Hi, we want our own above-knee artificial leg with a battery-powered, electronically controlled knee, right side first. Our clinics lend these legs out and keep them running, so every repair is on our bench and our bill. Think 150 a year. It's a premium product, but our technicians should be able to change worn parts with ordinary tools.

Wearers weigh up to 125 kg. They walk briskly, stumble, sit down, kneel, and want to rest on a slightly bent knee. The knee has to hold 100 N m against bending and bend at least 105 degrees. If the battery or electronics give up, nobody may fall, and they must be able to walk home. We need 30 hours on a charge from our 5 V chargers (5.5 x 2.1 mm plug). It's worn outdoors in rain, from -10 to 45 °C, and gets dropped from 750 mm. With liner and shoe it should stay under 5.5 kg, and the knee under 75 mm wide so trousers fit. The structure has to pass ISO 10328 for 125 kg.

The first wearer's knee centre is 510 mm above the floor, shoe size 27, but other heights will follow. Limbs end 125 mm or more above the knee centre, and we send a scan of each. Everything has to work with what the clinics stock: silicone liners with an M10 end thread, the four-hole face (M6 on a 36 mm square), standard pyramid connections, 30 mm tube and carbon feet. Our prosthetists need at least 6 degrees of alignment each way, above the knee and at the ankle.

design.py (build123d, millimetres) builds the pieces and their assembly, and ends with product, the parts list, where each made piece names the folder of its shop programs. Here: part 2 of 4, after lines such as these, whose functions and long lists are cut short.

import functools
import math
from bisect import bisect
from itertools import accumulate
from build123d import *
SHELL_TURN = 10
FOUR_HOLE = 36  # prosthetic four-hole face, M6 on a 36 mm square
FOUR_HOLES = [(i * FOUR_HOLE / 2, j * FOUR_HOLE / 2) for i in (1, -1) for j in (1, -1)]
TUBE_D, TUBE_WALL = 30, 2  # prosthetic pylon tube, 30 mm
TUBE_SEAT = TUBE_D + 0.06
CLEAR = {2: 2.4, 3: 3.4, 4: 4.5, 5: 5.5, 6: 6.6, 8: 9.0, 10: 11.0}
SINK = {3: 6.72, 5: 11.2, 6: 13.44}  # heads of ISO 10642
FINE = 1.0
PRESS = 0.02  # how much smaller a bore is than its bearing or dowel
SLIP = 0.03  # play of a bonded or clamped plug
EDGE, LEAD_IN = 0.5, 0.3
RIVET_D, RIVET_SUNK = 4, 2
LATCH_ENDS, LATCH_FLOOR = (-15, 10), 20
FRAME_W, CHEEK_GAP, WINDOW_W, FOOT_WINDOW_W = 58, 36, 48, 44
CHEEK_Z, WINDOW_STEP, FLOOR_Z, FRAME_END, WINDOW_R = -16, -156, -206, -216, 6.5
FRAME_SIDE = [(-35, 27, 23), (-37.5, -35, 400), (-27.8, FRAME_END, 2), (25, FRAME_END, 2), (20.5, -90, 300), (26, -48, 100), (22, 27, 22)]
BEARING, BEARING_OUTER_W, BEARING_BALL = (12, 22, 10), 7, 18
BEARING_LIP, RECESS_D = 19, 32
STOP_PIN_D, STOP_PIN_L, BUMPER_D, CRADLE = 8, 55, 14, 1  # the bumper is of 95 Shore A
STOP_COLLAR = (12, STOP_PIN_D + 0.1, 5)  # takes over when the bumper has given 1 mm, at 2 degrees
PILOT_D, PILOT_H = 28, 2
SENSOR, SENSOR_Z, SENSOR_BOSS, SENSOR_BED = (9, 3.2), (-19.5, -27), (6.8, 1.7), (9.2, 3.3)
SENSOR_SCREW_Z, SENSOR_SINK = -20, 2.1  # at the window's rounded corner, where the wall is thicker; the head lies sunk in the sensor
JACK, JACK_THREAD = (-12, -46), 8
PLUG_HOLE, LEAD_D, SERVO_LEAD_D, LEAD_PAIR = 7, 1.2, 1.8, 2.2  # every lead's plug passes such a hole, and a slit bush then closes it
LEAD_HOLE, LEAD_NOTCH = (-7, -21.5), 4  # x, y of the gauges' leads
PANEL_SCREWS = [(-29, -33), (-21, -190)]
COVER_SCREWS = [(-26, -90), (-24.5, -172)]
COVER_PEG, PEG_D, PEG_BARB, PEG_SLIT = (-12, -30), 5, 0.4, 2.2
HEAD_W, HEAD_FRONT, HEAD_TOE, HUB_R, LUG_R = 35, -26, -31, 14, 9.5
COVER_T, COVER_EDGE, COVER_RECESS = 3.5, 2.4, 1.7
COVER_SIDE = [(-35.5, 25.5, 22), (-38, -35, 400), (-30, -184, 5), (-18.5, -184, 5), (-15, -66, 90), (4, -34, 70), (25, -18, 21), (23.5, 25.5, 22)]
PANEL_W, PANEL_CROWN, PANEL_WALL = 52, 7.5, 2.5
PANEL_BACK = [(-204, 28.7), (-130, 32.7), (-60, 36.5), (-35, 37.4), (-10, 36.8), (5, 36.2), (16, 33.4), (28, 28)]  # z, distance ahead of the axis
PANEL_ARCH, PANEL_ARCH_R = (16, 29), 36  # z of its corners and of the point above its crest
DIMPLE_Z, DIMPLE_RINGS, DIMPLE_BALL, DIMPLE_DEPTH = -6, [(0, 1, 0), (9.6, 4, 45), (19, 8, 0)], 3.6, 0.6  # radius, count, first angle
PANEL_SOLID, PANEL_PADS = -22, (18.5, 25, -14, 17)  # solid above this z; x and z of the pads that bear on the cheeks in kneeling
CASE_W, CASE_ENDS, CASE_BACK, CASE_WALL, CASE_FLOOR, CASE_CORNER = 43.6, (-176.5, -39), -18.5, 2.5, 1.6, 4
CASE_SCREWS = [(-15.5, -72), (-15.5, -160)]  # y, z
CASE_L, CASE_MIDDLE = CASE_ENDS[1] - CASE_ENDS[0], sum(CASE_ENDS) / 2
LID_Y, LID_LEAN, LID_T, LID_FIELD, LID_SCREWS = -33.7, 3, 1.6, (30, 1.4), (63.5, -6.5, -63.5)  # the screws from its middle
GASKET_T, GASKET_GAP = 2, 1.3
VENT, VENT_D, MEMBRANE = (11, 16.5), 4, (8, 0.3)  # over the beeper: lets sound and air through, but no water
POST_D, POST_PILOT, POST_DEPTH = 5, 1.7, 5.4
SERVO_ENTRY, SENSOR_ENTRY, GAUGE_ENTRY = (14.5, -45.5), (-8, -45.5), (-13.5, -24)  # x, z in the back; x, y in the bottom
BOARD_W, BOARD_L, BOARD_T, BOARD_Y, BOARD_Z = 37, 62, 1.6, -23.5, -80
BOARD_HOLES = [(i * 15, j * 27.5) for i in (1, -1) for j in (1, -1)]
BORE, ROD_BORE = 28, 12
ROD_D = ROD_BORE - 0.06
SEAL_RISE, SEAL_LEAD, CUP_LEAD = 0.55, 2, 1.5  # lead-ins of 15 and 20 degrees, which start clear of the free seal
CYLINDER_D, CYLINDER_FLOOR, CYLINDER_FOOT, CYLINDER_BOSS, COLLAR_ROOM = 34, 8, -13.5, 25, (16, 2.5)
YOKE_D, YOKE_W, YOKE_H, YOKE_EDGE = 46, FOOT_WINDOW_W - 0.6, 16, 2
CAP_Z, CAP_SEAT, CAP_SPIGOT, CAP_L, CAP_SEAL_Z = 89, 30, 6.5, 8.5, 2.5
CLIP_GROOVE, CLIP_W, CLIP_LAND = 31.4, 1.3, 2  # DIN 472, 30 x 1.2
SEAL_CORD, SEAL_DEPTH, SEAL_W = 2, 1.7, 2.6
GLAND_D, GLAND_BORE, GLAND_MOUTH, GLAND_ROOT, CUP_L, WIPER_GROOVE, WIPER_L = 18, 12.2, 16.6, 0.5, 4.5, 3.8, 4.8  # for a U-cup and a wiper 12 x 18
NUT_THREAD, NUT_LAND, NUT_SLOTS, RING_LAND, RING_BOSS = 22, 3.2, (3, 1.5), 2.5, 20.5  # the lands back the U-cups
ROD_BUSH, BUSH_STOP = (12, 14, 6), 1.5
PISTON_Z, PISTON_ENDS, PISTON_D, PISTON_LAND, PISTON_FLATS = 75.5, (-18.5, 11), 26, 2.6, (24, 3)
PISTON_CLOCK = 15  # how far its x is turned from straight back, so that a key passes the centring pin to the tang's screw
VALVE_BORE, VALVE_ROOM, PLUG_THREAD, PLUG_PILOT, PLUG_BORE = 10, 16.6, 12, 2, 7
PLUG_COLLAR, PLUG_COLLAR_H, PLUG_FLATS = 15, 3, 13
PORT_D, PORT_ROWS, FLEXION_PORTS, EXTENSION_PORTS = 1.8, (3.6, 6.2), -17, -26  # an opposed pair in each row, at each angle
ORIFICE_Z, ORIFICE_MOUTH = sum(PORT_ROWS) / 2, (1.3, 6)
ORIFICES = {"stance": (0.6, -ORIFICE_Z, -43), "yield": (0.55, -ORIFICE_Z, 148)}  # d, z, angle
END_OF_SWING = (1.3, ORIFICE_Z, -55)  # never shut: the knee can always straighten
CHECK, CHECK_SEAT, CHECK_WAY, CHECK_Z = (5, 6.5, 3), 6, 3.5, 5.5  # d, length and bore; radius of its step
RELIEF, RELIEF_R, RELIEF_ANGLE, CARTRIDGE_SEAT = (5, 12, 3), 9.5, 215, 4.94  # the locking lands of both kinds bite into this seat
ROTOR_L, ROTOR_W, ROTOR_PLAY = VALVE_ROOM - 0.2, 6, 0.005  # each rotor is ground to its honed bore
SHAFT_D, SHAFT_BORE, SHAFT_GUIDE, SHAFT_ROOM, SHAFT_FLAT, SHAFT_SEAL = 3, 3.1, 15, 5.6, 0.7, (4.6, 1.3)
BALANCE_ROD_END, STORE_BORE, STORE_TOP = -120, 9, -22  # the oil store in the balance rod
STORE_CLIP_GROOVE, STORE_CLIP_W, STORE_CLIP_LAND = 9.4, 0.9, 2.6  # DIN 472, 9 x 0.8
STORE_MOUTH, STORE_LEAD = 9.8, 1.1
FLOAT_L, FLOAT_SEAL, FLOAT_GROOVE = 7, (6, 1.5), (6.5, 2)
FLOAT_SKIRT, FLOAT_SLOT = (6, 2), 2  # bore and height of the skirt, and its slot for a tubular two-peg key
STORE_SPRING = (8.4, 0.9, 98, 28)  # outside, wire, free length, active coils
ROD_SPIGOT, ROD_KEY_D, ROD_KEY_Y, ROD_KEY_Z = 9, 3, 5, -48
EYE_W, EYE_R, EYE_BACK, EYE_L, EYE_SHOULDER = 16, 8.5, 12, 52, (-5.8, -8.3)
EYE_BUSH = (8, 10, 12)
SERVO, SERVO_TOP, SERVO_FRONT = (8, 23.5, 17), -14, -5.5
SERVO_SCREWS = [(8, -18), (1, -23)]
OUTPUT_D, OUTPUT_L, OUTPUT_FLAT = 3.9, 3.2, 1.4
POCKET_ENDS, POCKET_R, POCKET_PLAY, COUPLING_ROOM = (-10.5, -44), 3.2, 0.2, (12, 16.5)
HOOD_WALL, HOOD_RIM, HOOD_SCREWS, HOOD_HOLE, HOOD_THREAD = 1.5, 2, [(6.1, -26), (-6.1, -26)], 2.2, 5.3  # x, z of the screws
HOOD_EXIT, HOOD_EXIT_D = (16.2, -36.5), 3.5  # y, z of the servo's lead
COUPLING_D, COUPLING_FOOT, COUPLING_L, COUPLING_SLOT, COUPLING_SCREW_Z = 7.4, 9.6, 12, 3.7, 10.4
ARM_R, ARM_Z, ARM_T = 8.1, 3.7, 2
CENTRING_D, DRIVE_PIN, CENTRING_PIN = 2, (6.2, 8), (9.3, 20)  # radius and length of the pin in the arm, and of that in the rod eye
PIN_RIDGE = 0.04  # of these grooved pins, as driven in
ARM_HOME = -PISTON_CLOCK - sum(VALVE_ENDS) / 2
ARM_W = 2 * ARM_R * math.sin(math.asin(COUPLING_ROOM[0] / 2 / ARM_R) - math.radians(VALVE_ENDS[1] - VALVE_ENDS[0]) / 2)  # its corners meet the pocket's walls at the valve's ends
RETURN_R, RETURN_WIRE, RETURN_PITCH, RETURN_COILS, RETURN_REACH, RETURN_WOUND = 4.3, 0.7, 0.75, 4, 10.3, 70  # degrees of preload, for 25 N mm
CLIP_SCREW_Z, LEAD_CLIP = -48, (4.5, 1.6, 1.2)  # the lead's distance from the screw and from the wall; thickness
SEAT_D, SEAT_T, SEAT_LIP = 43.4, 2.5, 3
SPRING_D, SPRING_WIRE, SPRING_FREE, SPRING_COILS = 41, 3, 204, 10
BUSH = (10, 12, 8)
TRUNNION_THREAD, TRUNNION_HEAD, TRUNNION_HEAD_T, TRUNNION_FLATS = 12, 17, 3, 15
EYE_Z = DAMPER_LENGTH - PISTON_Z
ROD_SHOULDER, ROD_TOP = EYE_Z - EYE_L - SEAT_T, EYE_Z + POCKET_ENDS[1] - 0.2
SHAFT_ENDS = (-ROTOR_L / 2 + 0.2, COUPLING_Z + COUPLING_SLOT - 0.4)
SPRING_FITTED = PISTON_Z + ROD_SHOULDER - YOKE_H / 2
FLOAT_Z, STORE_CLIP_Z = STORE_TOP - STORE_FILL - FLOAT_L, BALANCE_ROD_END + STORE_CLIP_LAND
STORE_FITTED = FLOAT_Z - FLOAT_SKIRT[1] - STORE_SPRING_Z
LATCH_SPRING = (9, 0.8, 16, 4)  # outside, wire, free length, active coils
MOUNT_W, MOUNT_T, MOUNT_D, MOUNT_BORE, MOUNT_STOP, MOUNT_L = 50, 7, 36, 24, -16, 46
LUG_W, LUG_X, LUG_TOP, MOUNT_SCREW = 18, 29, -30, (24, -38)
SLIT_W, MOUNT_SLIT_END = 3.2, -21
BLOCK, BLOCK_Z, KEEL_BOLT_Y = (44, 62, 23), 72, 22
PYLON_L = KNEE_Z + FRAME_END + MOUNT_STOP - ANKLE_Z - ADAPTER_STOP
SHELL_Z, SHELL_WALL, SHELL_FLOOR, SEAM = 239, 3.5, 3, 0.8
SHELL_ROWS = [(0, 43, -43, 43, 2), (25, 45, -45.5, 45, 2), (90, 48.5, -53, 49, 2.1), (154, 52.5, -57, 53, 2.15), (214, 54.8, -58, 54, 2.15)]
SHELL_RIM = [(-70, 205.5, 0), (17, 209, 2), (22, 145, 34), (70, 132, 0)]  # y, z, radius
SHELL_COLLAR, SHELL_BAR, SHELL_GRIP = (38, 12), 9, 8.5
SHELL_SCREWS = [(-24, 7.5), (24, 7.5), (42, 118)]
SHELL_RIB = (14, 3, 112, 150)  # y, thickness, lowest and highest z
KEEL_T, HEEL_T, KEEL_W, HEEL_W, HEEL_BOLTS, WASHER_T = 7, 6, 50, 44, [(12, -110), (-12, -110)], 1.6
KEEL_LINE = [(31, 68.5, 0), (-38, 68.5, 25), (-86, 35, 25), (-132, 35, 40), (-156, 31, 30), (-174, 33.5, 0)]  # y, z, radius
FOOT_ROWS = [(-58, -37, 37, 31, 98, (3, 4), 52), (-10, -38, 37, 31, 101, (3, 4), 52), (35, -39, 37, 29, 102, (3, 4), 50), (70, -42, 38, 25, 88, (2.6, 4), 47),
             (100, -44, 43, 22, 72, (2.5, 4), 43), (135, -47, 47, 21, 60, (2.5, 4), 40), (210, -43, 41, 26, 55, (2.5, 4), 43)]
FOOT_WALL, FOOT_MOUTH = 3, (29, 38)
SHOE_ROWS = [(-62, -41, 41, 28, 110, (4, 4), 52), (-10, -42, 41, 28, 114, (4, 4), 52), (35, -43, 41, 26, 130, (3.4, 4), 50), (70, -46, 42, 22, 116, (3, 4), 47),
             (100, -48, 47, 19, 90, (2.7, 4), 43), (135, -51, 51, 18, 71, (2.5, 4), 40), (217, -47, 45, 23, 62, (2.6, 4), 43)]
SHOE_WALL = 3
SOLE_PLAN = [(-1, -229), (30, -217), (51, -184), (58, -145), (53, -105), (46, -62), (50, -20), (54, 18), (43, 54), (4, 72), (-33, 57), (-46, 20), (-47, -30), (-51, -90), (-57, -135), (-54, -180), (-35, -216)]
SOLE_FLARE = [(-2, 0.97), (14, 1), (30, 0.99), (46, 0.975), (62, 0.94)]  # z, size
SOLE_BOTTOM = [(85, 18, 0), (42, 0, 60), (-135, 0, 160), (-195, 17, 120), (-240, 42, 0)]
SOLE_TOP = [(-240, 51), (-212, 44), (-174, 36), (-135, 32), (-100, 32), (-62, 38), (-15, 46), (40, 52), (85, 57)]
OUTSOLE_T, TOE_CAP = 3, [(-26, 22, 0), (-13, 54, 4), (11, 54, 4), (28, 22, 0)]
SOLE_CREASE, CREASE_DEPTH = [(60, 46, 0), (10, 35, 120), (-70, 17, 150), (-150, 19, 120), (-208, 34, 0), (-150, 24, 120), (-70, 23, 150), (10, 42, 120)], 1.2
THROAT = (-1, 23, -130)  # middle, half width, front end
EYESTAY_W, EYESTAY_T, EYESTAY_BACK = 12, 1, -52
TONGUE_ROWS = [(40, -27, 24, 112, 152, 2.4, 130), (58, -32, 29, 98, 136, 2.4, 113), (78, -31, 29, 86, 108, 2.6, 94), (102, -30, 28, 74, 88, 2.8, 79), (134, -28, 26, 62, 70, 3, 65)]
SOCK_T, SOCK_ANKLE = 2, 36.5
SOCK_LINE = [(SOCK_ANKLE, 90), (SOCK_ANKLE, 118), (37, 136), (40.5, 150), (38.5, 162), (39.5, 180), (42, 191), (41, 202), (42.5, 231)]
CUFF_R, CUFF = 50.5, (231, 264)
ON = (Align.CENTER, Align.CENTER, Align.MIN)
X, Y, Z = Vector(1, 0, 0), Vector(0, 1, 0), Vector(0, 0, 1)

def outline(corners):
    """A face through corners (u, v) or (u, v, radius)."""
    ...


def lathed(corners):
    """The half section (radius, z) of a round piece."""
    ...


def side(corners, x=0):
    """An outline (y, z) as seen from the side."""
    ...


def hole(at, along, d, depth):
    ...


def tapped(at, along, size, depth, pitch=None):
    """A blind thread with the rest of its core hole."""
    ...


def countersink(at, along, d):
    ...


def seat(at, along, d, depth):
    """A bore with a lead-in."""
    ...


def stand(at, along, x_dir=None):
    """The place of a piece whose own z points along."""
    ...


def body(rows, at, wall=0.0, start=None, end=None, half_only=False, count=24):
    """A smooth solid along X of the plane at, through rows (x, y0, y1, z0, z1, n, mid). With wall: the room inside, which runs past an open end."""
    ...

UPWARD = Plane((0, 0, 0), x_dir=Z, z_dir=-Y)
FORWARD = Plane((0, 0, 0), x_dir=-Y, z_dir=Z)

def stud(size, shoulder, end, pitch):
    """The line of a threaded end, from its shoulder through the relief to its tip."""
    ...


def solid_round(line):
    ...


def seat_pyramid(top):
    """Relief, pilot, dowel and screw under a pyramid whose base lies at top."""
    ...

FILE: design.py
def make_ring(outside, bore, height):
    with BuildPart() as ring:
        with BuildSketch():
            Circle(outside / 2)
            Circle(bore / 2, mode=Mode.SUBTRACT)
        extrude(amount=height)
    return ring.part


BUMPER_L = HEAD_W - 2 * STOP_COLLAR[2]


def make_bumper():
    return make_ring(BUMPER_D, STOP_PIN_D, BUMPER_L)


def make_stop_collar():
    return make_ring(*STOP_COLLAR)


def snap_peg():
    """A split peg whose barbs catch behind the frame's wall, and let go when they are pinched."""
    r, wall = PEG_D / 2, (FRAME_W - WINDOW_W) / 2
    with BuildPart() as peg:
        revolve(solid_round([(r - 0.15, 0), (r - 0.15, wall + 0.1), (r + PEG_BARB, wall + 0.1), (r + PEG_BARB, wall + 0.8), (r - 0.3, wall + 2.4)]), Axis.Z)
        Box(2 * PEG_D, 3, 2 * wall, align=ON, mode=Mode.INTERSECT)
        Box(PEG_SLIT, PEG_D, 2 * wall, align=ON, mode=Mode.SUBTRACT)
    return peg.part


def make_side_cover(way):
    """way: 1 for the medial cover, -1 for the lateral one."""
    inner, outer, peg = way * FRAME_W / 2, way * (FRAME_W / 2 + COVER_T), snap_peg()
    with BuildPart() as cover:
        extrude(side(COVER_SIDE, inner), COVER_T, dir=way * X)
        fillet(cover.faces().sort_by(Axis((0, 0, 0), way * X))[-1].edges(), COVER_EDGE)
        hole((inner, 0, 0), way * X, RECESS_D, COVER_RECESS)
        for y, z in COVER_SCREWS:
            hole((outer, y, z), -way * X, CLEAR[3] + 0.4, COVER_T)
            countersink((outer, y, z), -way * X, SINK[3])
        with Locations(stand((inner, *COVER_PEG), -way * X, Y)):
            add(peg)
        if way < 0:
            hole((outer, *JACK), X, 11, COVER_T)
    return cover.part


@functools.cache
def panel_body(wall=0):
    return body([(z, -PANEL_W / 2, PANEL_W / 2, back - PANEL_CROWN, back + PANEL_CROWN, 2.4, back) for z, back in PANEL_BACK], UPWARD, wall, half_only=True, count=36)


def wall_x(z):
    return (WINDOW_W if z > WINDOW_STEP else FOOT_WINDOW_W) / 2


def make_front_panel():
    (corner, crest), (pad_in, pad_out, pad_low, pad_high) = PANEL_ARCH, PANEL_PADS
    with BuildPart() as hollow:
        add(panel_body(PANEL_WALL))
        split(bisect_by=Plane.XY.offset(PANEL_SOLID), keep=Keep.BOTTOM)
    with BuildPart() as pads:
        with BuildSketch(Plane.YZ.offset(pad_in)):
            ribbon = [(-back - 1, z) for z, back in PANEL_BACK if PANEL_SOLID < z <= pad_high]
            Polygon((ribbon[0][0], pad_low), *ribbon, (0, ribbon[-1][1]), (0, pad_low), align=None)
            add(offset(outline(FRAME_SIDE), 0.05, mode=Mode.PRIVATE), mode=Mode.SUBTRACT)
        extrude(amount=pad_out - pad_in, dir=X)
        mirror(about=Plane.YZ)
    with BuildPart() as fittings:
        for y, z in PANEL_SCREWS:
            with Locations(*[(way * (wall_x(z) - 3.7), y, z) for way in (1, -1)]):
                Box(7, 20, 9, align=(Align.CENTER, Align.MAX, Align.CENTER))
        add(panel_body(PANEL_WALL / 2), mode=Mode.INTERSECT)
    with BuildPart() as panel:
        add(panel_body())
        add(hollow.part, mode=Mode.SUBTRACT)
        add(pads.part)
        with BuildSketch(Plane.XZ):
            with BuildLine():
                reach = PANEL_W / 2 + 1
                FilletPolyline((-reach, corner), (0, crest), (reach, corner), radius=PANEL_ARCH_R)
                Polyline((reach, corner), (reach, 40), (-reach, 40), (-reach, corner))
            make_face()
        extrude(amount=60, mode=Mode.SUBTRACT)
        add(fittings.part)
        for radius, count, first in DIMPLE_RINGS:
            for turn in (math.radians(first + 360 * k / count) for k in range(count)):
                point, normal = min(panel_body().find_intersection_points(Axis((radius * math.cos(turn), -60, DIMPLE_Z + radius * math.sin(turn)), Y)), key=lambda hit: hit[0].Y)
                with Locations(point + normal * (DIMPLE_BALL - DIMPLE_DEPTH)):
                    Sphere(DIMPLE_BALL, mode=Mode.SUBTRACT)
        for way in (1, -1):
            for y, z in PANEL_SCREWS:
                face = way * (wall_x(z) - 0.2)
                extrude(side([(y - 9.5, z - 4.5), (y + 4.5, z - 4.5, 4), (y + 4.5, z + 4.5, 4), (y - 9.5, z + 4.5)], face), 7, dir=-way * X)
                hole((face, y, z), -way * X, 4, 7)
    return panel.part


LID = Plane((0, LID_Y, CASE_MIDDLE), x_dir=X, z_dir=(-Y).rotate(Axis.X, LID_LEAN))  # its inner face


def make_case():
    """The closed room of board and cell. It is screwed between the frame's walls, and opens toward the front."""
    back, floor = Plane.XZ.offset(-CASE_BACK), CASE_BACK - CASE_FLOOR
    with BuildPart() as case:
        with BuildSketch(back):
            with Locations((0, CASE_MIDDLE)):
                RectangleRounded(CASE_W, CASE_L, CASE_CORNER)
        extrude(amount=25)
        with BuildSketch(back.offset(CASE_FLOOR)):
            with Locations((0, CASE_MIDDLE)):
                RectangleRounded(CASE_W - 2 * CASE_WALL, CASE_L - 2 * CASE_WALL, CASE_CORNER - CASE_WALL)
        extrude(amount=25, mode=Mode.SUBTRACT)
        split(bisect_by=LID.offset(-GASKET_GAP), keep=Keep.BOTTOM)
        # The lid's posts set the gasket's squeeze
        for top in (LID.from_local_coords((0, along)) for along in LID_SCREWS):
            with Locations(stand(top, -LID.z_dir)):
                Cylinder(POST_D / 2, floor + CASE_FLOOR / 2 - top.Y, align=ON)
            hole(top, -LID.z_dir, POST_PILOT, POST_DEPTH)
        for x, z in BOARD_HOLES:
            with Locations(stand((x, BOARD_Y, BOARD_Z + z), Y)):
                Cylinder(POST_D / 2 + 0.5, POST_DEPTH + 1.2, align=ON)
            hole((x, BOARD_Y, BOARD_Z + z), Y, POST_PILOT, POST_DEPTH)
        for way in (1, -1):
            for y, z in CASE_SCREWS:
                face = way * (wall_x(z) - 0.2)
                extrude(side([(floor, z - 4.5), (y + 4, z - 4.5, 3.5), (y + 4, z + 4.5, 3.5), (floor, z + 4.5)], face), 7.5, dir=-way * X)
                hole((face, y, z), -way * X, 4, 7.5)
        for x, z in (SERVO_ENTRY, SENSOR_ENTRY):
            hole((x, CASE_BACK, z), -Y, PLUG_HOLE, CASE_FLOOR)
        hole((*GAUGE_ENTRY, CASE_ENDS[0]), Z, PLUG_HOLE, CASE_WALL)
    return case.part


def make_lid():
    with BuildPart() as lid:
        with BuildSketch():
            RectangleRounded(CASE_W, CASE_L, CASE_CORNER)
        extrude(amount=LID_T)
        chamfer(lid.faces().sort_by(Axis.Z)[-1].edges(), LID_T / 2)
        with BuildSketch(Plane.XY.offset(LID_T)):
            RectangleRounded(LID_FIELD[0], CASE_L - 2 * LID_T, CASE_CORNER)
        extrude(amount=LID_FIELD[1])
        for along in LID_SCREWS:
            hole((0, along, 0), Z, CLEAR[2], LID_T)
            hole((0, along, LID_T), Z, POST_D, LID_FIELD[1])
        hole((*VENT, 0), Z, VENT_D, LID_T + LID_FIELD[1])
    return lid.part


def make_gasket():
    with BuildPart() as gasket:
        with BuildSketch():
            RectangleRounded(CASE_W, CASE_L, CASE_CORNER)
            RectangleRounded(CASE_W - 2 * CASE_WALL, CASE_L - 2 * CASE_WALL, CASE_CORNER - CASE_WALL, mode=Mode.SUBTRACT)
        extrude(amount=GASKET_T)
    return gasket.part


def make_board():
    with BuildPart() as board:
        with BuildSketch():
            RectangleRounded(BOARD_W, BOARD_L, 2)
            with Locations(*BOARD_HOLES):
                Circle(1.2, mode=Mode.SUBTRACT)
        extrude(amount=BOARD_T)
    return board.part


# ---- Damper
def groove(r, root, middle, width=SEAL_W):
    return [(r, middle - width / 2), (root, middle - width / 2), (root, middle + width / 2), (r, middle + width / 2)]


def cup_seat(heel, way):
    """The line of a U-cup's seat, from the oil outward. It is open at the cup's heel, so the cup goes in straight."""
    root = GLAND_D / 2
    return [(root, heel - way * CUP_L), (root, heel - way * CUP_LEAD), (root + SEAL_RISE, heel)]


def gland(land):
    """The line of a rod's exit, from the U-cup's heel outward: the land that backs it, and the wiper's groove."""
    r, root, mouth = GLAND_BORE / 2, GLAND_D / 2, GLAND_MOUTH / 2
    return [(r, 0), (r, land), (root, land, GLAND_ROOT), (root, land + WIPER_GROOVE), (mouth, land + WIPER_GROOVE), (mouth, land + WIPER_L)]


def spanner_flats(across, low, height, turn=0):
    with Locations((0, 0, low)), PolarLocations(across / 2 + 2, 2, turn):
        Box(4, 2 * across, height, align=ON, mode=Mode.SUBTRACT)


CAP_STEP, CIRCLIP_Z = CAP_Z + CAP_SPIGOT, CAP_Z + CAP_L + RING_LAND
CYLINDER_TOP, COLLAR_FLOOR = CIRCLIP_Z + CLIP_W + CLIP_LAND, CYLINDER_FLOOR - COLLAR_ROOM[1]
ROD_BUSH_Z = COLLAR_FLOOR - ROD_BUSH[2]
NUT_SEAT, NUT_RELIEF = ROD_BUSH_Z - BUSH_STOP - CUP_L, 1.5 * FINE
CYLINDER_OUTSIDE = [(CYLINDER_BOSS / 2 - EDGE, CYLINDER_FOOT), (CYLINDER_BOSS / 2, CYLINDER_FOOT + EDGE), (CYLINDER_BOSS / 2, -YOKE_H / 2), (YOKE_D / 2 - EDGE, -YOKE_H / 2), (YOKE_D / 2, EDGE - YOKE_H / 2),
                    (YOKE_D / 2, YOKE_H / 2 - YOKE_EDGE), (YOKE_D / 2 - YOKE_EDGE, YOKE_H / 2), (CYLINDER_D / 2 + EDGE, YOKE_H / 2), (CYLINDER_D / 2, YOKE_H / 2 + EDGE),
                    (CYLINDER_D / 2, CYLINDER_TOP - EDGE), (CYLINDER_D / 2 - EDGE, CYLINDER_TOP)]
CYLINDER_BARREL = [(BORE / 2, CYLINDER_FLOOR), (BORE / 2, CAP_STEP - SEAL_LEAD), (BORE / 2 + SEAL_RISE, CAP_STEP), (CAP_SEAT / 2, CAP_STEP), *groove(CAP_SEAT / 2, CLIP_GROOVE / 2, CIRCLIP_Z + CLIP_W / 2, CLIP_W),
                   (CAP_SEAT / 2, CYLINDER_TOP - 1), (CAP_SEAT / 2 + EDGE, CYLINDER_TOP)]
CYLINDER_GLAND = [*cup_seat(NUT_SEAT, -1)[::-1], (GLAND_BORE / 2, NUT_SEAT + CUP_L), (GLAND_BORE / 2, ROD_BUSH_Z - EDGE)]
CYLINDER_INSIDE = [(NUT_THREAD / 2, CYLINDER_FOOT), (NUT_THREAD / 2, NUT_SEAT), *CYLINDER_GLAND, (ROD_BUSH[1] / 2 - 0.1, ROD_BUSH_Z - EDGE), (ROD_BUSH[1] / 2 - 0.1, ROD_BUSH_Z), (ROD_BUSH[1] / 2, ROD_BUSH_Z),
                   (ROD_BUSH[1] / 2, COLLAR_FLOOR), (COLLAR_ROOM[0] / 2, COLLAR_FLOOR), (COLLAR_ROOM[0] / 2, CYLINDER_FLOOR), *CYLINDER_BARREL]
LAND_R, ROOM_Z, (PISTON_LOW, PISTON_HIGH), SPIGOT_FIT = BORE / 2 - 0.05, VALVE_ROOM / 2, PISTON_ENDS, ROD_SPIGOT - 0.03
# The cap seals in the bore itself, so its O-ring, like the piston's, passes the circlip's groove without touching it
CAP_R, RING_L, NUT_L, NUT_ROOT = CAP_SEAT / 2 - 0.05, RING_LAND + WIPER_L, NUT_LAND + WIPER_L, NUT_THREAD / 2 - 0.7 * FINE
CAP_OUTSIDE = [(LAND_R - LEAD_IN, 0), (LAND_R, LEAD_IN), *groove(LAND_R, BORE / 2 - SEAL_DEPTH, CAP_SEAL_Z), (LAND_R, CAP_SPIGOT), (CAP_R, CAP_SPIGOT), (CAP_R, CAP_L)]
CAP_INSIDE = [(ROD_BORE / 2 + LEAD_IN, 0), (ROD_BORE / 2, LEAD_IN), (ROD_BORE / 2, CAP_L - CUP_L), *cup_seat(CAP_L, 1)]
RING_OUTSIDE = [(CAP_R, 0), (CAP_R, RING_LAND), (RING_BOSS / 2, RING_LAND), (RING_BOSS / 2, RING_L - EDGE), (RING_BOSS / 2 - EDGE, RING_L)]
NUT_OUTSIDE = [(NUT_ROOT, 0), (NUT_THREAD / 2, 0.7 * FINE), (NUT_THREAD / 2, NUT_L - 0.7 * FINE), (NUT_ROOT, NUT_L)]
PISTON_LINE = [(PISTON_D / 2 - EDGE, PISTON_LOW), (PISTON_D / 2, PISTON_LOW + EDGE), (PISTON_D / 2, -PISTON_LAND), (LAND_R, -PISTON_LAND), *groove(LAND_R, BORE / 2 - SEAL_DEPTH, 0), (LAND_R, PISTON_LAND),
               (PISTON_D / 2, PISTON_LAND), (PISTON_D / 2, PISTON_HIGH - EDGE), (PISTON_D / 2 - EDGE, PISTON_HIGH), (ROD_D / 2 + EDGE, PISTON_HIGH), (ROD_D / 2, PISTON_HIGH + EDGE),
               (ROD_D / 2, ROD_SHOULDER - SEAL_LEAD), (ROD_D / 2 - SEAL_RISE, ROD_SHOULDER), (SPIGOT_FIT / 2, ROD_SHOULDER), (SPIGOT_FIT / 2, ROD_TOP - EDGE), (SPIGOT_FIT / 2 - EDGE, ROD_TOP)]
PLUG_THREAD_END, COLLAR_LOW, PILOT_FIT = -ROOM_Z - PLUG_PILOT - 1.6 * FINE, PISTON_LOW - PLUG_COLLAR_H, VALVE_BORE - 0.02
PLUG_STUD_END = PLUG_THREAD_END - FINE
BALANCE_ROD_LINE = [(ROD_D / 2 - SEAL_RISE, BALANCE_ROD_END), (ROD_D / 2, BALANCE_ROD_END + SEAL_LEAD), (ROD_D / 2, COLLAR_LOW), (PLUG_COLLAR / 2, COLLAR_LOW), (PLUG_COLLAR / 2, PISTON_LOW),
                    *stud(PLUG_THREAD, PISTON_LOW, PLUG_STUD_END, FINE), (PILOT_FIT / 2, PLUG_STUD_END), (PILOT_FIT / 2, -ROOM_Z - LEAD_IN), (PILOT_FIT / 2 - LEAD_IN, -ROOM_Z)]
STORE_CLIP_LINE = [*groove(STORE_BORE / 2, STORE_CLIP_GROOVE / 2, STORE_CLIP_Z + STORE_CLIP_W / 2, STORE_CLIP_W)[:3], (STORE_BORE / 2, STORE_CLIP_Z + STORE_CLIP_W + STORE_LEAD)]  # ramped for the O-ring
BALANCE_ROD_INSIDE = [(STORE_MOUTH / 2, BALANCE_ROD_END), (STORE_BORE / 2, BALANCE_ROD_END + STORE_LEAD), *STORE_CLIP_LINE, (STORE_BORE / 2, STORE_TOP), (STORE_BORE / 2 - 0.1, STORE_TOP),
                      (STORE_BORE / 2 - 0.1, STORE_TOP + EDGE), (PLUG_BORE / 2, STORE_TOP + EDGE), (PLUG_BORE / 2, -ROOM_Z)]
FLOAT_R = STORE_BORE / 2 - 0.04
FLOAT_LINE = [(FLOAT_R, -FLOAT_SKIRT[1]), *groove(FLOAT_R, FLOAT_GROOVE[0] / 2, FLOAT_L / 2, FLOAT_GROOVE[1]), (FLOAT_R, FLOAT_L)]
ROTOR_R = (VALVE_BORE - ROTOR_PLAY) / 2
FLAT_X, TANG_X = SHAFT_D / 2 - SHAFT_FLAT, 0.2
SHAFT_FLATS = [(FLAT_X, -2.5, 2.5), (TANG_X, SHAFT_ENDS[1] - COUPLING_SLOT - 0.5, SHAFT_ENDS[1])]  # the rotor's flat and the half-round tang
SEAT_LINE = [(SEAT_D / 2, -SEAT_T - SEAT_LIP), (SEAT_D / 2, -1), (SEAT_D / 2 - 1, 0)]
SEAT_BORES = (ROD_SPIGOT + 0.05, SPRING_D + 0.4)
TRUNNION_NOSE = YOKE_W / 2 - BUSH[2] + 0.2 - FRAME_W / 2
TRUNNION_SHANK, JOURNAL_R = (FOOT_WINDOW_W - FRAME_W) / 2, BUSH[0] / 2 - 0.02
TRUNNION_LINE = [(JOURNAL_R - EDGE, TRUNNION_NOSE), (JOURNAL_R, TRUNNION_NOSE + EDGE), (JOURNAL_R, TRUNNION_SHANK), *stud(TRUNNION_THREAD, 0, TRUNNION_SHANK, FINE)[::-1],
                 (TRUNNION_HEAD / 2, 0), (TRUNNION_HEAD / 2, TRUNNION_HEAD_T - EDGE), (TRUNNION_HEAD / 2 - EDGE, TRUNNION_HEAD_T)]


def make_cylinder():
    """Barrel, lower end and the yoke for the trunnion pins are one piece."""
    with BuildPart() as cylinder:
        revolve(lathed([*CYLINDER_OUTSIDE, *CYLINDER_INSIDE[::-1]]), Axis.Z)
        spanner_flats(YOKE_W, -YOKE_H / 2, YOKE_H)
        for way in (1, -1):
            seat((way * YOKE_W / 2, 0, 0), -way * X, BUSH[1], BUSH[2])
            hole((way * YOKE_W / 2, 0, 0), -way * X, BUSH[1] - 0.2, BUSH[2] + EDGE)
    return cylinder.part


def make_cylinder_cap():
    with BuildPart() as cap:
        revolve(lathed([*CAP_OUTSIDE, *CAP_INSIDE[::-1]]), Axis.Z)
    return cap.part


def make_gland_ring():
    """It lies on the cap, under the circlip, backs the upper U-cup and carries its wiper."""
    with BuildPart() as ring:
        revolve(lathed([*RING_OUTSIDE, *gland(RING_LAND)[::-1]]), Axis.Z)
    return ring.part


def make_gland_nut():
    """It backs the lower U-cup against the stance pressure, and carries its wiper. A four-peg socket seats it with 12 N m."""
    with BuildPart() as nut:
        revolve(lathed([*NUT_OUTSIDE, *gland(NUT_LAND)[::-1]]), Axis.Z)
        with Locations((0, 0, NUT_L - NUT_SLOTS[1])), PolarLocations(NUT_ROOT, 4):
            Box(NUT_ROOT, *NUT_SLOTS, align=ON, mode=Mode.SUBTRACT)
    return nut.part


def port(z, angle):
    """A port's mouth on the piston, and its way in."""
    out = X.rotate(Axis.Z, angle)
    return out * PISTON_D / 2 + Z * z, -out


PORTS = [port(way * z, angle + turn) for way, angle in ((-1, FLEXION_PORTS), (1, EXTENSION_PORTS)) for turn in (0, 180) for z in PORT_ROWS]
CHECKS = [port(z, angle) for z in (-CHECK_Z, CHECK_Z) for angle in (90, 270)]  # pressure shuts each, and drives it onto its step
CHECK_DEPTH, PISTON_WALL = PISTON_D / 2 - CHECK_SEAT, (PISTON_D - VALVE_BORE) / 2
RELIEF_MOUTH = (X * RELIEF_R).rotate(Axis.Z, RELIEF_ANGLE) + Z * PISTON_LOW


def make_piston_rod():
    """Piston and push rod in one. Two keyways in the spigot clock its ports to the rod eye."""
    with BuildPart() as rod:
        revolve(solid_round(PISTON_LINE), Axis.Z)
        spanner_flats(PISTON_FLATS[0], PISTON_HIGH - PISTON_FLATS[1], PISTON_FLATS[1], -PISTON_CLOCK)
        tapped((0, 0, PISTON_LOW), Z, PLUG_THREAD, PLUG_THREAD_END - PISTON_LOW, FINE)
        hole((0, 0, PISTON_LOW), Z, VALVE_BORE, ROOM_Z - PISTON_LOW)
        hole((0, 0, ROOM_Z), Z, *SHAFT_SEAL)
        hole((0, 0, ROOM_Z), Z, SHAFT_BORE, SHAFT_GUIDE)
        hole((0, 0, ROOM_Z + SHAFT_GUIDE), Z, SHAFT_ROOM, ROD_TOP)
        for mouth, way in PORTS:
            hole(mouth, way, PORT_D, PISTON_WALL + 1)
        for d, z, angle in ORIFICES.values():
            hole(*port(z, angle), *ORIFICE_MOUTH)
            hole(*port(z, angle), d, PISTON_WALL + 1)
        hole(*port(*END_OF_SWING[1:]), END_OF_SWING[0], PISTON_WALL + 1)
        for mouth, way in CHECKS:
            hole(mouth, way, CARTRIDGE_SEAT, CHECK_DEPTH)
            hole(mouth, way, CHECK_WAY, PISTON_WALL + 1)
        hole(RELIEF_MOUTH, Z, CARTRIDGE_SEAT, RELIEF[1])
        hole(RELIEF_MOUTH, Z, RELIEF[2], PISTON_HIGH - PISTON_LOW)
        for way in (1, -1):
            hole(Vector(way * ROD_KEY_Y, -ROD_SPIGOT, EYE_Z + ROD_KEY_Z).rotate(Axis.Z, -PISTON_CLOCK), Y.rotate(Axis.Z, -PISTON_CLOCK), ROD_KEY_D + 0.02, 2 * ROD_SPIGOT)
    return rod.part


def make_balance_rod():
    """It closes the valve's room, in whose bore its pilot is centred, and holds the store of oil."""
    with BuildPart() as rod:
        revolve(lathed([*BALANCE_ROD_LINE, *BALANCE_ROD_INSIDE[::-1]]), Axis.Z)
        spanner_flats(PLUG_FLATS, COLLAR_LOW, PLUG_COLLAR_H)
    return rod.part


def make_store_piston():
    """A tubular key holds it by the slot in its skirt, while a hexagon key through that tube turns the bleed screw."""
    with BuildPart() as piston:
        revolve(solid_round(FLOAT_LINE), Axis.Z)
        hole((0, 0, 0), Z, 3, FLOAT_L)
        hole((0, 0, 0), -Z, *FLOAT_SKIRT)
        with Locations((0, 0, -FLOAT_SKIRT[1])):
            Box(STORE_BORE, FLOAT_SLOT, FLOAT_SKIRT[1] - LEAD_IN, align=ON, mode=Mode.SUBTRACT)
    return piston.part


def make_store_spring():
    return make_ring(STORE_SPRING[0], STORE_SPRING[0] - 2 * STORE_SPRING[1], STORE_FITTED)


def make_valve_rotor():
    """The set screw's thread runs through both lands, so that the oil presses on them alike."""
    with BuildPart() as rotor:
        Cylinder(ROTOR_R, ROTOR_L)
        Box(VALVE_BORE + 1, ROTOR_W, VALVE_ROOM, mode=Mode.INTERSECT)
        hole((0, 0, -ROOM_Z), Z, SHAFT_D + SLIP, VALVE_ROOM)
        hole((-VALVE_BORE / 2, 0, 0), X, 3, VALVE_BORE)
    return rotor.part


def make_valve_shaft():
    with BuildPart() as shaft:
        with Locations((0, 0, SHAFT_ENDS[0])):
            Cylinder(SHAFT_D / 2, SHAFT_ENDS[1] - SHAFT_ENDS[0], align=ON)
        for x, low, high in SHAFT_FLATS:
            with Locations((x + 1, 0, low)):
                Box(2, SHAFT_D, high - low, align=ON, mode=Mode.SUBTRACT)
    return shaft.part


COUPLING_JAWS = (-SHAFT_D / 2, TANG_X + 0.1)
TANG_SCREW_Z, COIL_SEAT = COUPLING_SLOT / 2, ARM_Z + ARM_T
# The return spring's legs are bent outward, and pinch the arm's pin and the rod eye's pin between them
RETURN_BEND, RETURN_Z = (CENTRING_D + RETURN_WIRE) / 2, COIL_SEAT + RETURN_WIRE / 2 + 0.02
RETURN_LEG, COIL_TOP = RETURN_REACH - RETURN_R - RETURN_BEND, RETURN_Z + RETURN_PITCH * RETURN_COILS
ARM_WAY = X.rotate(Axis.Z, ARM_HOME)
LEG_TIPS = [Vector(RETURN_REACH, way * RETURN_BEND, z).rotate(Axis.Z, ARM_HOME) for way, z in ((-1, RETURN_Z), (1, COIL_TOP))]
CENTRING_AT = (ARM_WAY * CENTRING_PIN[0]).rotate(Axis.Z, 90 + PISTON_CLOCK)  # in the rod eye

def make_valve_coupling():
    """The return spring stands on its foot, and the servo's face shuts it in from above."""
    with BuildPart() as coupling:
        Cylinder(COUPLING_D / 2, COUPLING_L, align=ON)
        Cylinder(COUPLING_FOOT / 2, ARM_Z, align=ON)
        with BuildSketch(Plane.XY.offset(ARM_Z).rotated((0, 0, ARM_HOME))) as arm:
            Rectangle(ARM_R + 1, ARM_W, align=(Align.MIN, Align.CENTER))
            Circle(ARM_R, mode=Mode.INTERSECT)
            Circle(COUPLING_FOOT / 2)
            fillet([v for v in arm.vertices() if abs(math.hypot(v.X, v.Y) - COUPLING_FOOT / 2) < 0.01 and abs(v.Y) > 1], 1.6)
        extrude(amount=ARM_T)
        hole(ARM_WAY * DRIVE_PIN[0] + Z * ARM_Z, Z, CENTRING_D, ARM_T)
        hole((0, 0, COUPLING_L), -Z, OUTPUT_D + SLIP, OUTPUT_L)
        hole((0, 0, COUPLING_L), -Z, OUTPUT_D - 0.1, OUTPUT_L + 0.6)
        hole((0, 0, COUPLING_SCREW_Z), -X, 2, COUPLING_D)
        hole((0, 0, TANG_SCREW_Z), X, 2, COUPLING_D)
        with Locations((sum(COUPLING_JAWS) / 2, 0, 0)):
            Box(COUPLING_JAWS[1] - COUPLING_JAWS[0], COUPLING_FOOT + 1, COUPLING_SLOT, align=ON, mode=Mode.SUBTRACT)
    return coupling.part


def make_return_spring():
    """Centres the valve on stance from either side whenever the servo has no current; either way winds it tighter."""
    r = RETURN_WIRE / 2
    with BuildPart() as spring:
        revolve(lathed([(RETURN_R + i * (r + 0.02), z) for i, z in ((1, COIL_SEAT), (1, COIL_TOP + r + 0.02), (-1, COIL_TOP + r + 0.02), (-1, COIL_SEAT))]), Axis.Z)
        for tip in LEG_TIPS:
            with BuildLine() as leg:
                straight = Line(tip, tip - ARM_WAY * RETURN_LEG)
                TangentArc(straight @ 1, ARM_WAY * RETURN_R + Z * tip.Z, tangent=-ARM_WAY)
            with BuildSketch(Plane(tip, z_dir=ARM_WAY)):
                Circle(r)
            sweep(path=leg.wire())
    return spring.part


POCKET_MIDDLE, POCKET_L = sum(POCKET_ENDS) / 2, POCKET_ENDS[0] - POCKET_ENDS[1]
HOOD_FLOOR = SERVO_FRONT + SERVO[1]
HOOD_BACK = HOOD_FLOOR + HOOD_WALL


def pocket_outline():
    """The room of servo and coupling, as seen along y."""
    with BuildSketch() as pocket:
        with Locations((POCKET_PLAY / 2, POCKET_MIDDLE)):
            RectangleRounded(SERVO[0] + POCKET_PLAY, POCKET_L, POCKET_R)
        with Locations((0, POCKET_ENDS[1] + COUPLING_ROOM[1] / 2)):
            RectangleRounded(*COUPLING_ROOM, POCKET_R)
    return pocket.sketch


def make_rod_eye():
    with BuildPart() as eye:
        with BuildSketch(Plane.YZ):
            Circle(EYE_R)
            add(outline([(-EYE_R, 0), (-EYE_R, -EYE_L), (EYE_BACK, -EYE_L), (EYE_BACK, EYE_SHOULDER[1]), (EYE_R, EYE_SHOULDER[0], 4.2), (EYE_R, 0)]))
        extrude(amount=EYE_W / 2, both=True)
        seat((EYE_W / 2, 0, 0), -X, EYE_BUSH[1], EYE_W)
        extrude(Plane.XZ.offset(POCKET_PLAY - SERVO_FRONT) * pocket_outline(), SERVO[1], dir=Y, mode=Mode.SUBTRACT)
        seat((0, 0, -EYE_L), Z, ROD_SPIGOT, EYE_L + POCKET_ENDS[1] + 3)
        seat(CENTRING_AT - Z * EYE_L, Z, CENTRING_D, EYE_L + POCKET_ENDS[1] + 1)
        for way in (1, -1):
            seat((EYE_W / 2, way * ROD_KEY_Y, ROD_KEY_Z), -X, ROD_KEY_D - PRESS, EYE_W)
        hole((0, 0, CLIP_SCREW_Z), X, 2, EYE_W)
        for y, z in SERVO_SCREWS:
            hole((0, y, z), X, 3, EYE_W)
        for x, z in HOOD_SCREWS:
            tapped((x, EYE_BACK, z), -Y, 2, HOOD_THREAD)
    return eye.part


def make_servo_hood():
    """Shuts servo, return spring and the rod's bore off from the weather. It bears on the servo's end, which sets the gasket's squeeze"""
    (top, bottom), rim = POCKET_ENDS, EYE_BACK + GASKET_GAP
    slope = top - SERVO_TOP - POCKET_PLAY  # its roof slopes, to clear the rear set screw at full flexion
    with BuildPart() as room:
        extrude(Plane.XZ * pocket_outline(), HOOD_FLOOR, dir=Y)
        mirror(about=Plane.YZ)
        extrude(side([(HOOD_FLOOR - slope, top), (HOOD_FLOOR, top - slope), (HOOD_BACK, top + 1)]), EYE_W, both=True, mode=Mode.SUBTRACT)
    with BuildPart() as hood:
        roof = [(HOOD_BACK, top - slope + HOOD_WALL / 3, HOOD_WALL), (HOOD_FLOOR - slope, top + HOOD_RIM, HOOD_WALL), (rim, top + HOOD_RIM)]
        extrude(side([(rim, bottom - HOOD_RIM), (HOOD_BACK, bottom - HOOD_RIM, HOOD_WALL), *roof]), EYE_W / 2, both=True)
        add(room.part, mode=Mode.SUBTRACT)
        hole((0, *HOOD_EXIT), X, HOOD_EXIT_D, EYE_W)
        for x, z in HOOD_SCREWS:
            hole((x, HOOD_BACK, z), -Y, HOOD_HOLE, HOOD_BACK)
    return hood.part


def make_hood_gasket():
    with BuildPart() as gasket:
        with BuildSketch():
            with Locations((0, POCKET_MIDDLE)):
                RectangleRounded(EYE_W, POCKET_L + 2 * HOOD_RIM, 1)
            add(pocket_outline(), mode=Mode.SUBTRACT)
            with Locations(*HOOD_SCREWS):
                Circle(HOOD_HOLE / 2, mode=Mode.SUBTRACT)
        extrude(amount=GASKET_T)
    return gasket.part


def make_spring_seat():
    with BuildPart() as cup:
        revolve(solid_round(SEAT_LINE), Axis.Z)
        hole((0, 0, 0), -Z, SEAT_BORES[0], SEAT_T)
        hole((0, 0, -SEAT_T), -Z, SEAT_BORES[1], SEAT_LIP)
    return cup.part


def make_trunnion_pin():
    with BuildPart() as pin:
        revolve(solid_round(TRUNNION_LINE), Axis.Z)
        spanner_flats(TRUNNION_FLATS, 0, TRUNNION_HEAD_T)
    return pin.part


def make_extension_spring():
    return make_ring(SPRING_D, SPRING_D - 2 * SPRING_WIRE, SPRING_FITTED)


def make_latch_spring():
    return make_ring(LATCH_SPRING[0], LATCH_SPRING[0] - 2 * LATCH_SPRING[1], LATCH_FLOOR - LATCH_ENDS[1])


# ---- Lower mount, pylon and foot block
def make_lower_mount():
    x, z = MOUNT_SCREW
    with BuildPart() as mount:
        with BuildSketch():
            RectangleRounded(MOUNT_W, MOUNT_W, (MOUNT_W - FOUR_HOLE) / 2)
        extrude(amount=-MOUNT_T)
        Cylinder(PILOT_D / 2 - 0.02, PILOT_H, align=ON)
        chamfer(mount.edges().sort_by(Axis.Z)[-1], LEAD_IN)
        with BuildSketch(Plane.XY.offset(-MOUNT_T)) as clamp:
            Circle(MOUNT_D / 2)
            RectangleRounded(LUG_X, LUG_W, 1.5, align=(Align.MIN, Align.CENTER))
            fillet([v for v in clamp.vertices() if abs(math.hypot(v.X, v.Y) - MOUNT_D / 2) < 0.01 and abs(v.Y) > 1], WINDOW_R)
        extrude(amount=MOUNT_T - MOUNT_L)
        with Locations((MOUNT_D / 2, 0, LUG_TOP)):
            Box(LUG_X, MOUNT_W, -MOUNT_T - LUG_TOP, align=(Align.MIN, Align.CENTER, Align.MIN), mode=Mode.SUBTRACT)
        hole((0, 0, PILOT_H), -Z, MOUNT_BORE, MOUNT_L)
        hole((0, 0, MOUNT_STOP), -Z, TUBE_SEAT, MOUNT_L)
        countersink((0, 0, -MOUNT_L), Z, TUBE_SEAT + 2 * EDGE)
        with BuildSketch(Plane.YZ):
            with Locations((0, MOUNT_SLIT_END - 20)):
                SlotOverall(40, SLIT_W, rotation=90)
        extrude(amount=LUG_X, mode=Mode.SUBTRACT)
        hole((x, 0, z), Y, 5, LUG_W)
        hole((x, 0, z), -Y, CLEAR[5], LUG_W)
        with BuildSketch():
            SlotCenterPoint((LEAD_HOLE[0], -MOUNT_W / 2), LEAD_HOLE, LEAD_NOTCH)
        extrude(amount=-MOUNT_T, mode=Mode.SUBTRACT)
        for x, y in FOUR_HOLES:
            hole((x, y, 0), -Z, CLEAR[6], MOUNT_T)
    return mount.part


def make_pylon():
    return make_ring(TUBE_D, TUBE_D - 2 * TUBE_WALL, PYLON_L)


KEEL_THREAD = 14.5


def make_foot_block():
    with BuildPart() as block:
        with BuildSketch():
            RectangleRounded(*BLOCK[:2], 14)
        extrude(amount=BLOCK[2])
        seat_pyramid(BLOCK[2])
        for way in (1, -1):
            tapped((0, way * KEEL_BOLT_Y, 0), Z, 6, KEEL_THREAD)
    return block.part


# ---- Shin shell
@functools.cache
def shell_body(wall=0):
    return body([(z, -half, half, -back, -front, n, -(front + back) / 2) for z, half, front, back, n in SHELL_ROWS], UPWARD, wall, count=12)


def seam_lap():
    # A strip behind the front seam, which keeps the two halves flush
    front = [(row[2] + SHELL_WALL, row[0]) for row in SHELL_ROWS]
    low, high = SHELL_COLLAR[1] - 1, SHELL_RIM[0][1] - 6
    with BuildPart() as lap:
        for start, reach in ((0.8, (-5, 5)), (-1.5, (1, 5))):
            with BuildSketch(Plane.YZ.offset(reach[0])):
                with BuildLine():
                    ahead, behind = (Spline(*[(y + shift, z) for y, z in front]) for shift in (start, 2.6))
                    Line(ahead @ 0, behind @ 0)
                    Line(ahead @ 1, behind @ 1)
                make_face()
            extrude(amount=reach[1] - reach[0], dir=X)
        extrude(Plane.XZ * outline([(1, low), (6, low), (6, high), (-6, high), (-6, low + 11), (1, low + 3)]), 70, dir=-Y, mode=Mode.INTERSECT)
    return lap.part


def make_shell_half(way):
    """way: 1 for the medial half, with inserts and the lap behind the seam; -1 for the lateral one, with the screws' heads."""
    (collar, collar_h), (rib_y, rib_t, rib_low, rib_high), (top_y, top_z) = SHELL_COLLAR, SHELL_RIB, SHELL_SCREWS[2]
    half = (Align.MIN if way > 0 else Align.MAX, Align.CENTER, Align.MIN)
    with BuildPart() as fittings:
        Box(120, 120, SHELL_FLOOR, align=ON)
        Box(2 * SHELL_BAR, 120, collar_h, align=ON)
        Cylinder(collar / 2, collar_h, align=ON)
        extrude(side([(top_y - 5, top_z + 5), (top_y - 5, top_z - 5), (top_y + 12, top_z - 23), (top_y + 12, top_z + 5)]), SHELL_BAR, both=True)
        # A rib that steadies the shell on the frame's wall
        wall = way * (FRAME_W / 2 + 0.3)
        rib = Plane.XZ.offset(-rib_y) * outline([(wall, rib_high), (wall, rib_high - 12), (wall + way * 26, rib_low), (wall + way * 26, rib_high)])
        extrude(rib.rotate(Axis.Z, SHELL_TURN), rib_t / 2, both=True)
        add(shell_body(SHELL_WALL / 2), mode=Mode.INTERSECT)
    with BuildPart() as shell:
        add(shell_body())
        add(shell_body(SHELL_WALL), mode=Mode.SUBTRACT)
        add(fittings.part)
        extrude(side([*SHELL_RIM, (70, 230), (-70, 230)]), 70, both=True, mode=Mode.SUBTRACT)
        with Locations((way * SEAM / 2, 0, 0)):
            Box(70, 140, 230, align=half, mode=Mode.INTERSECT)
        if way > 0:
            add(seam_lap())
        else:
            # The top screw clamps a pad that crosses the seam
            with Locations(stand((-SEAM / 2, top_y, top_z), X)):
                Cylinder(4.5, SEAM, align=ON)
        hole((0, 0, 0), Z, TUBE_D, collar_h)
        hole((0, 0, SHELL_GRIP), Z, collar + 0.4, collar_h)
        hole((way * 26, 16, 0), Z, 6, SHELL_FLOOR)
        for y, z in SHELL_SCREWS:
            if way > 0:
                hole((0, y, z), X, 5, SHELL_BAR - 1)
            else:
                hole((SEAM, y, z), -X, CLEAR[4], SHELL_BAR)
                hole((-5, y, z), -X, 7.6, 50)
    return shell.part


# ---- Sock and shoe, bought
@functools.cache
def shoe_body(wall=0):
    return body(SHOE_ROWS, FORWARD, wall, start=(38, "z"), end=(44, "dome"), count=32)


@functools.cache
def foot_body(wall=0):
    return body(FOOT_ROWS, FORWARD, wall, start=(34, "z"), end=(38, "dome"), count=32)


@functools.cache
def sole_body(inset=0):
    middle = Vector(0, -78)
    plan = [Vector(x, y) - Vector(x, (y - middle.Y) / 6).normalized() * inset for x, y in SOLE_PLAN]
    return Solid.make_loft([Wire([Edge.make_spline([middle + (p - middle) * size + X * (p.X - middle.X) * (size - 1) + Z * z for p in plan], periodic=True)]) for z, size in SOLE_FLARE])


def under_sole(lift):
    return side([*((y, z + lift, r) for y, z, r in SOLE_BOTTOM), (SOLE_BOTTOM[-1][0], -10), (SOLE_BOTTOM[0][0], -10)])


def toe_cap():
    return Plane.XZ.offset(205) * outline(TOE_CAP)


def make_outsole():
    with BuildPart() as outsole:
        extrude(under_sole(OUTSOLE_T), 70, both=True)
        extrude(toe_cap(), 40, dir=-Y)
        add(sole_body(), mode=Mode.INTERSECT)
        extrude(under_sole(0), 70, both=True, mode=Mode.SUBTRACT)
        add(shoe_body(), mode=Mode.SUBTRACT)
    return outsole.part


def make_midsole():
    with BuildPart() as crease:
        extrude(side(SOLE_CREASE), 70, both=True)
        add(sole_body(CREASE_DEPTH), mode=Mode.SUBTRACT)
    with BuildPart() as midsole:
        with BuildSketch(Plane.YZ):
            with BuildLine():
                Spline(*SOLE_TOP)
                Polyline(SOLE_TOP[-1], (SOLE_TOP[-1][0], -5), (SOLE_TOP[0][0], -5), SOLE_TOP[0])
            make_face()
        extrude(amount=70, both=True)
        add(sole_body(), mode=Mode.INTERSECT)
        extrude(under_sole(OUTSOLE_T), 70, both=True, mode=Mode.SUBTRACT)
        extrude(toe_cap(), 40, dir=-Y, mode=Mode.SUBTRACT)
        add(crease.part, mode=Mode.SUBTRACT)
        add(shoe_body(), mode=Mode.SUBTRACT)
    return midsole.part


def make_shoe_upper():
    middle, half, front = THROAT
    with BuildPart() as eyestay:
        with BuildSketch(Plane.XY.offset(58)):
            with Locations((middle, front - EYESTAY_W)):
                RectangleRounded(2 * (half + EYESTAY_W), EYESTAY_BACK - front + EYESTAY_W, 20, align=(Align.CENTER, Align.MIN))
        extrude(amount=100)
        add(shoe_body(-EYESTAY_T), mode=Mode.INTERSECT)
    with BuildPart() as upper:
        add(shoe_body())
        add(eyestay.part)
        add(shoe_body(SHOE_WALL), mode=Mode.SUBTRACT)
        with BuildSketch(Plane.XY.offset(58)):
            with Locations((middle, front / 2)):
                RectangleRounded(2 * half, -front, 14)
        extrude(amount=100, mode=Mode.SUBTRACT)
        add(body(TONGUE_ROWS, FORWARD, start=(9, "dome"), count=16))
        hole((0, 0, 80), Z, 2 * SOCK_ANKLE + 1, 100)
    return upper.part


def make_sock():
    low, high = CUFF
    leg = SHELL_ROWS[1][1]
    with BuildPart() as sock:
        with BuildSketch(Plane.XZ):
            with BuildLine():
                inside = [(r - SOCK_T, z) for r, z in SOCK_LINE]
                Spline(*SOCK_LINE)
                Spline(*inside)
                Line(SOCK_LINE[0], inside[0])
                FilletPolyline(SOCK_LINE[-1], (CUFF_R, low), (CUFF_R - 0.5, high), (leg, high), radius=4)
                Polyline((leg, high), (SHELL_ROWS[0][1], SHELL_Z - 1), inside[-1])
            make_face()
        revolve(axis=Axis.Z)
        add(foot_body(), mode=Mode.SUBTRACT)
    return sock.part


# ---- Foot, bought
def make_blade(line, thickness, width):
    """A carbon-epoxy spring of the foot."""
    with BuildPart() as blade:
        with BuildSketch(Plane.YZ):
            with BuildLine():
                FilletPolyline(*[c[:2] for c in line], radius=[c[2] for c in line[1:-1]])
                offset(amount=thickness / 2)
            make_face()
        extrude(amount=width / 2, both=True)
        with BuildSketch():
            with Locations((0, (line[0][0] + line[-1][0]) / 2)):
                RectangleRounded(width + 0.2, line[0][0] - line[-1][0], 16)
        extrude(amount=BLOCK_Z + 5, mode=Mode.INTERSECT)
        for x, y in HEEL_BOLTS:
            hole((x, y, 0), Z, CLEAR[6], 50)
        if line is KEEL_LINE:
            for way in (1, -1):
                hole((0, way * KEEL_BOLT_Y, 0), Z, CLEAR[6], BLOCK_Z + 1)
        else:
            for x, y in HEEL_BOLTS:
                countersink((x, y, line[-1][1] - thickness / 2), Z, SINK[6])
    return blade.part


def make_foot_cover():
    with BuildPart() as cover:
        add(foot_body())
        add(foot_body(FOOT_WALL), mode=Mode.SUBTRACT)
        with BuildSketch(Plane.XY.offset(BLOCK_Z)):
            Ellipse(*FOOT_MOUTH)
        extrude(amount=50, mode=Mode.SUBTRACT)
    return cover.part


# ---- Standard parts and bought units
def shank(size, length):
    tip = min(0.12 * size, 0.6)
    return [(0, -length), (size / 2 - tip, -length), (size / 2, tip - length)]


def hexagon(across, z):
    return Pos(0, 0, z) * outline([tuple((X * across / math.sqrt(3)).rotate(Axis.Z, 60 * k))[:2] for k in range(6)])


@functools.cache
def make_cap_screw(size, length):
    head, key = {2: (3.8, 1.5), 3: (5.5, 2.5), 4: (7, 3), 5: (8.5, 4), 6: (10, 5), 10: (16, 8)}[size]
    with BuildPart() as screw:
        revolve(lathed([*shank(size, length), (size / 2, 0), (head / 2, 0), (head / 2, 0.9 * size), (head / 2 - 0.1 * size, size), (0, size)]), Axis.Z)
        extrude(hexagon(key, size), 0.55 * size, dir=-Z, mode=Mode.SUBTRACT)
    return screw.part


@functools.cache
def make_countersunk_screw(size, length):
    with BuildPart() as screw:
        revolve(lathed([*shank(size, length), (size / 2, (size - SINK[size]) / 2), (SINK[size] / 2, 0), (0, 0)]), Axis.Z)
        extrude(hexagon({3: 2, 5: 3, 6: 4}[size], 0), 0.44 * size, dir=-Z, mode=Mode.SUBTRACT)
    return screw.part


@functools.cache
def make_set_screw(size, length):
    with BuildPart() as screw:
        revolve(lathed([*shank(size, length), (size / 2, 0), (0, 0)]), Axis.Z)
        extrude(hexagon(size / 2, 0), 0.39 * length, dir=-Z, mode=Mode.SUBTRACT)
    return screw.part


@functools.cache
def make_round(*line):
    """A round standard part from its half section."""
    with BuildPart() as part:
        revolve(lathed(line), Axis.Z)
    return part.part


def make_grooved_pin(d, length):
    """ISO 8745."""
    r = d / 2
    return make_round((0, 0), (r + PIN_RIDGE, 0), (r, length / 2), (r, length - LEAD_IN), (r - LEAD_IN / 2, length), (0, length))


def make_dowel(d, length):
    return make_round((0, 0), (0.4 * d, 0), (d / 2, d / 10), (d / 2, length - d / 10), (0.4 * d, length), (0, length))


def make_insert(size, length):
    return make_round((size / 2, 0), (size / 2, -length), (size / 2 + 0.5, -length), (size / 2 + 0.5, 0))


def make_cable_bush(d, length, places=((0, 0),), outside=PLUG_HOLE):
    with BuildPart() as bush:
        revolve(solid_round([(outside / 2, -length), (outside / 2, 0), (outside / 2 + 0.8, 0), (outside / 2 + 0.8, 1)]), Axis.Z)
        for x, y in places:
            hole((x, y, 1), -Z, d + 0.05, length + 1)
    return bush.part


def make_cartridge(d, length, bore):
    """A valve that is pressed into its seat; the poppet inside stands shut."""
    return make_round((d / 2, 0), (d / 2, length), (bore / 2, length), (bore / 2, length - 2), (0, length - 2), (0, 2), (bore / 2, 2), (bore / 2, 0))


def make_u_cup():
    r, root, heel = ROD_D / 2, GLAND_D / 2, CUP_L
    return make_round((r, heel), (r, heel - 2), (r - 0.3, heel - 4), (r + 0.7, heel - 4), ((r + root) / 2, heel - 2), (root - 0.7, heel - 4), (root + 0.3, heel - 4), (root, heel - 2), (root, heel))


def make_wiper():
    r, root, high = ROD_D / 2, GLAND_D / 2, WIPER_GROOVE
    return make_round((r + 0.3, 0), (root, 0, GLAND_ROOT), (root, high - 0.2), (GLAND_MOUTH / 2 - 0.2, high - 0.2), (r + 0.4, WIPER_L), (r - 0.2, WIPER_L), (r + 0.3, high - 1))


def make_rivet(grip):
    return make_round((0, 2.4), (3.5, 0, 0), (RIVET_D / 2, 0), (RIVET_D / 2, -grip), (3.5, -grip), (0, -grip - 2.4))


def make_nut():
    with BuildPart() as nut:
        extrude(hexagon(10, 0), 5.2, dir=Z)
        revolve(lathed([(0, 0), (5, 0), (5.8, 0.46), (5.8, 4.74), (5, 5.2), (0, 5.2)]), Axis.Z, mode=Mode.INTERSECT)
        hole((0, 0, 0), Z, 6, 5.2)
    return nut.part


@functools.cache
def make_o_ring(bore, cord):
    with BuildPart() as ring:
        Torus((bore + cord) / 2, cord / 2)
    return ring.part


def make_circlip(groove_d, groove_w, width):
    with BuildPart() as clip:
        with BuildSketch():
            Circle(groove_d / 2)
            with Locations((0, width / 5)):
                Circle(groove_d / 2 - width, mode=Mode.SUBTRACT)
            Rectangle(groove_d / 4.5, groove_d, align=(Align.CENTER, Align.MIN), mode=Mode.SUBTRACT)
        extrude(amount=groove_w - 0.1)
    return clip.part


def make_bearing_inner():
    with BuildPart() as ring:
        Sphere(BEARING_BALL / 2)
        Cylinder(BEARING_BALL, BEARING[2], mode=Mode.INTERSECT)
        Cylinder(BEARING[0] / 2, BEARING[2], mode=Mode.SUBTRACT)
    return ring.part


def make_bearing_outer():
    with BuildPart() as ring:
        Cylinder(BEARING[1] / 2, BEARING_OUTER_W)
        chamfer(ring.edges().filter_by(GeomType.CIRCLE), 0.3)
        Sphere(BEARING_BALL / 2 + 0.02, mode=Mode.SUBTRACT)
    return ring.part


def make_lead_clip():
    reach, height, thick = LEAD_CLIP
    with BuildPart() as clip:
        with BuildSketch(Plane.YZ):
            with Locations((-2.5, 0)):
                Rectangle(reach + 2.2, thick, align=(Align.MIN, Align.MIN))
            with Locations((reach, height)):
                Circle(height - 0.02)
                Circle(SERVO_LEAD_D / 2 + 0.02, mode=Mode.SUBTRACT)
        extrude(amount=2.5, both=True)
        hole((0, 0, 0), Z, CLEAR[2], thick)
    return clip.part


def make_angle_sensor():
    """Its own z points into the knee, from the floor of its bed; the lead leaves the end of its boss, and goes through the wall ahead of it."""
    with BuildPart() as sensor:
        with BuildSketch():
            SlotCenterPoint(((SENSOR_Z[0] - SENSOR_Z[1]) / 2, 0), (0, 0), SENSOR[0])
        extrude(amount=-SENSOR[1])
        Cylinder(SENSOR_BOSS[0] / 2, SENSOR_BOSS[1], align=ON)
        for d, depth in ((CLEAR[2], SENSOR[1]), (4, SENSOR_SINK)):
            hole((SENSOR_SCREW_Z - SENSOR_Z[1], 0, -SENSOR[1]), Z, d, depth)
    return sensor.part


def make_servo_case():
    with BuildPart() as case:
        with Locations((0, SERVO_FRONT, SERVO_TOP)):
            Box(*SERVO, align=(Align.CENTER, Align.MIN, Align.MAX))
        hole((0, 0, SERVO_TOP - SERVO[2]), Z, OUTPUT_D + 0.1, 4.1)
    return case.part
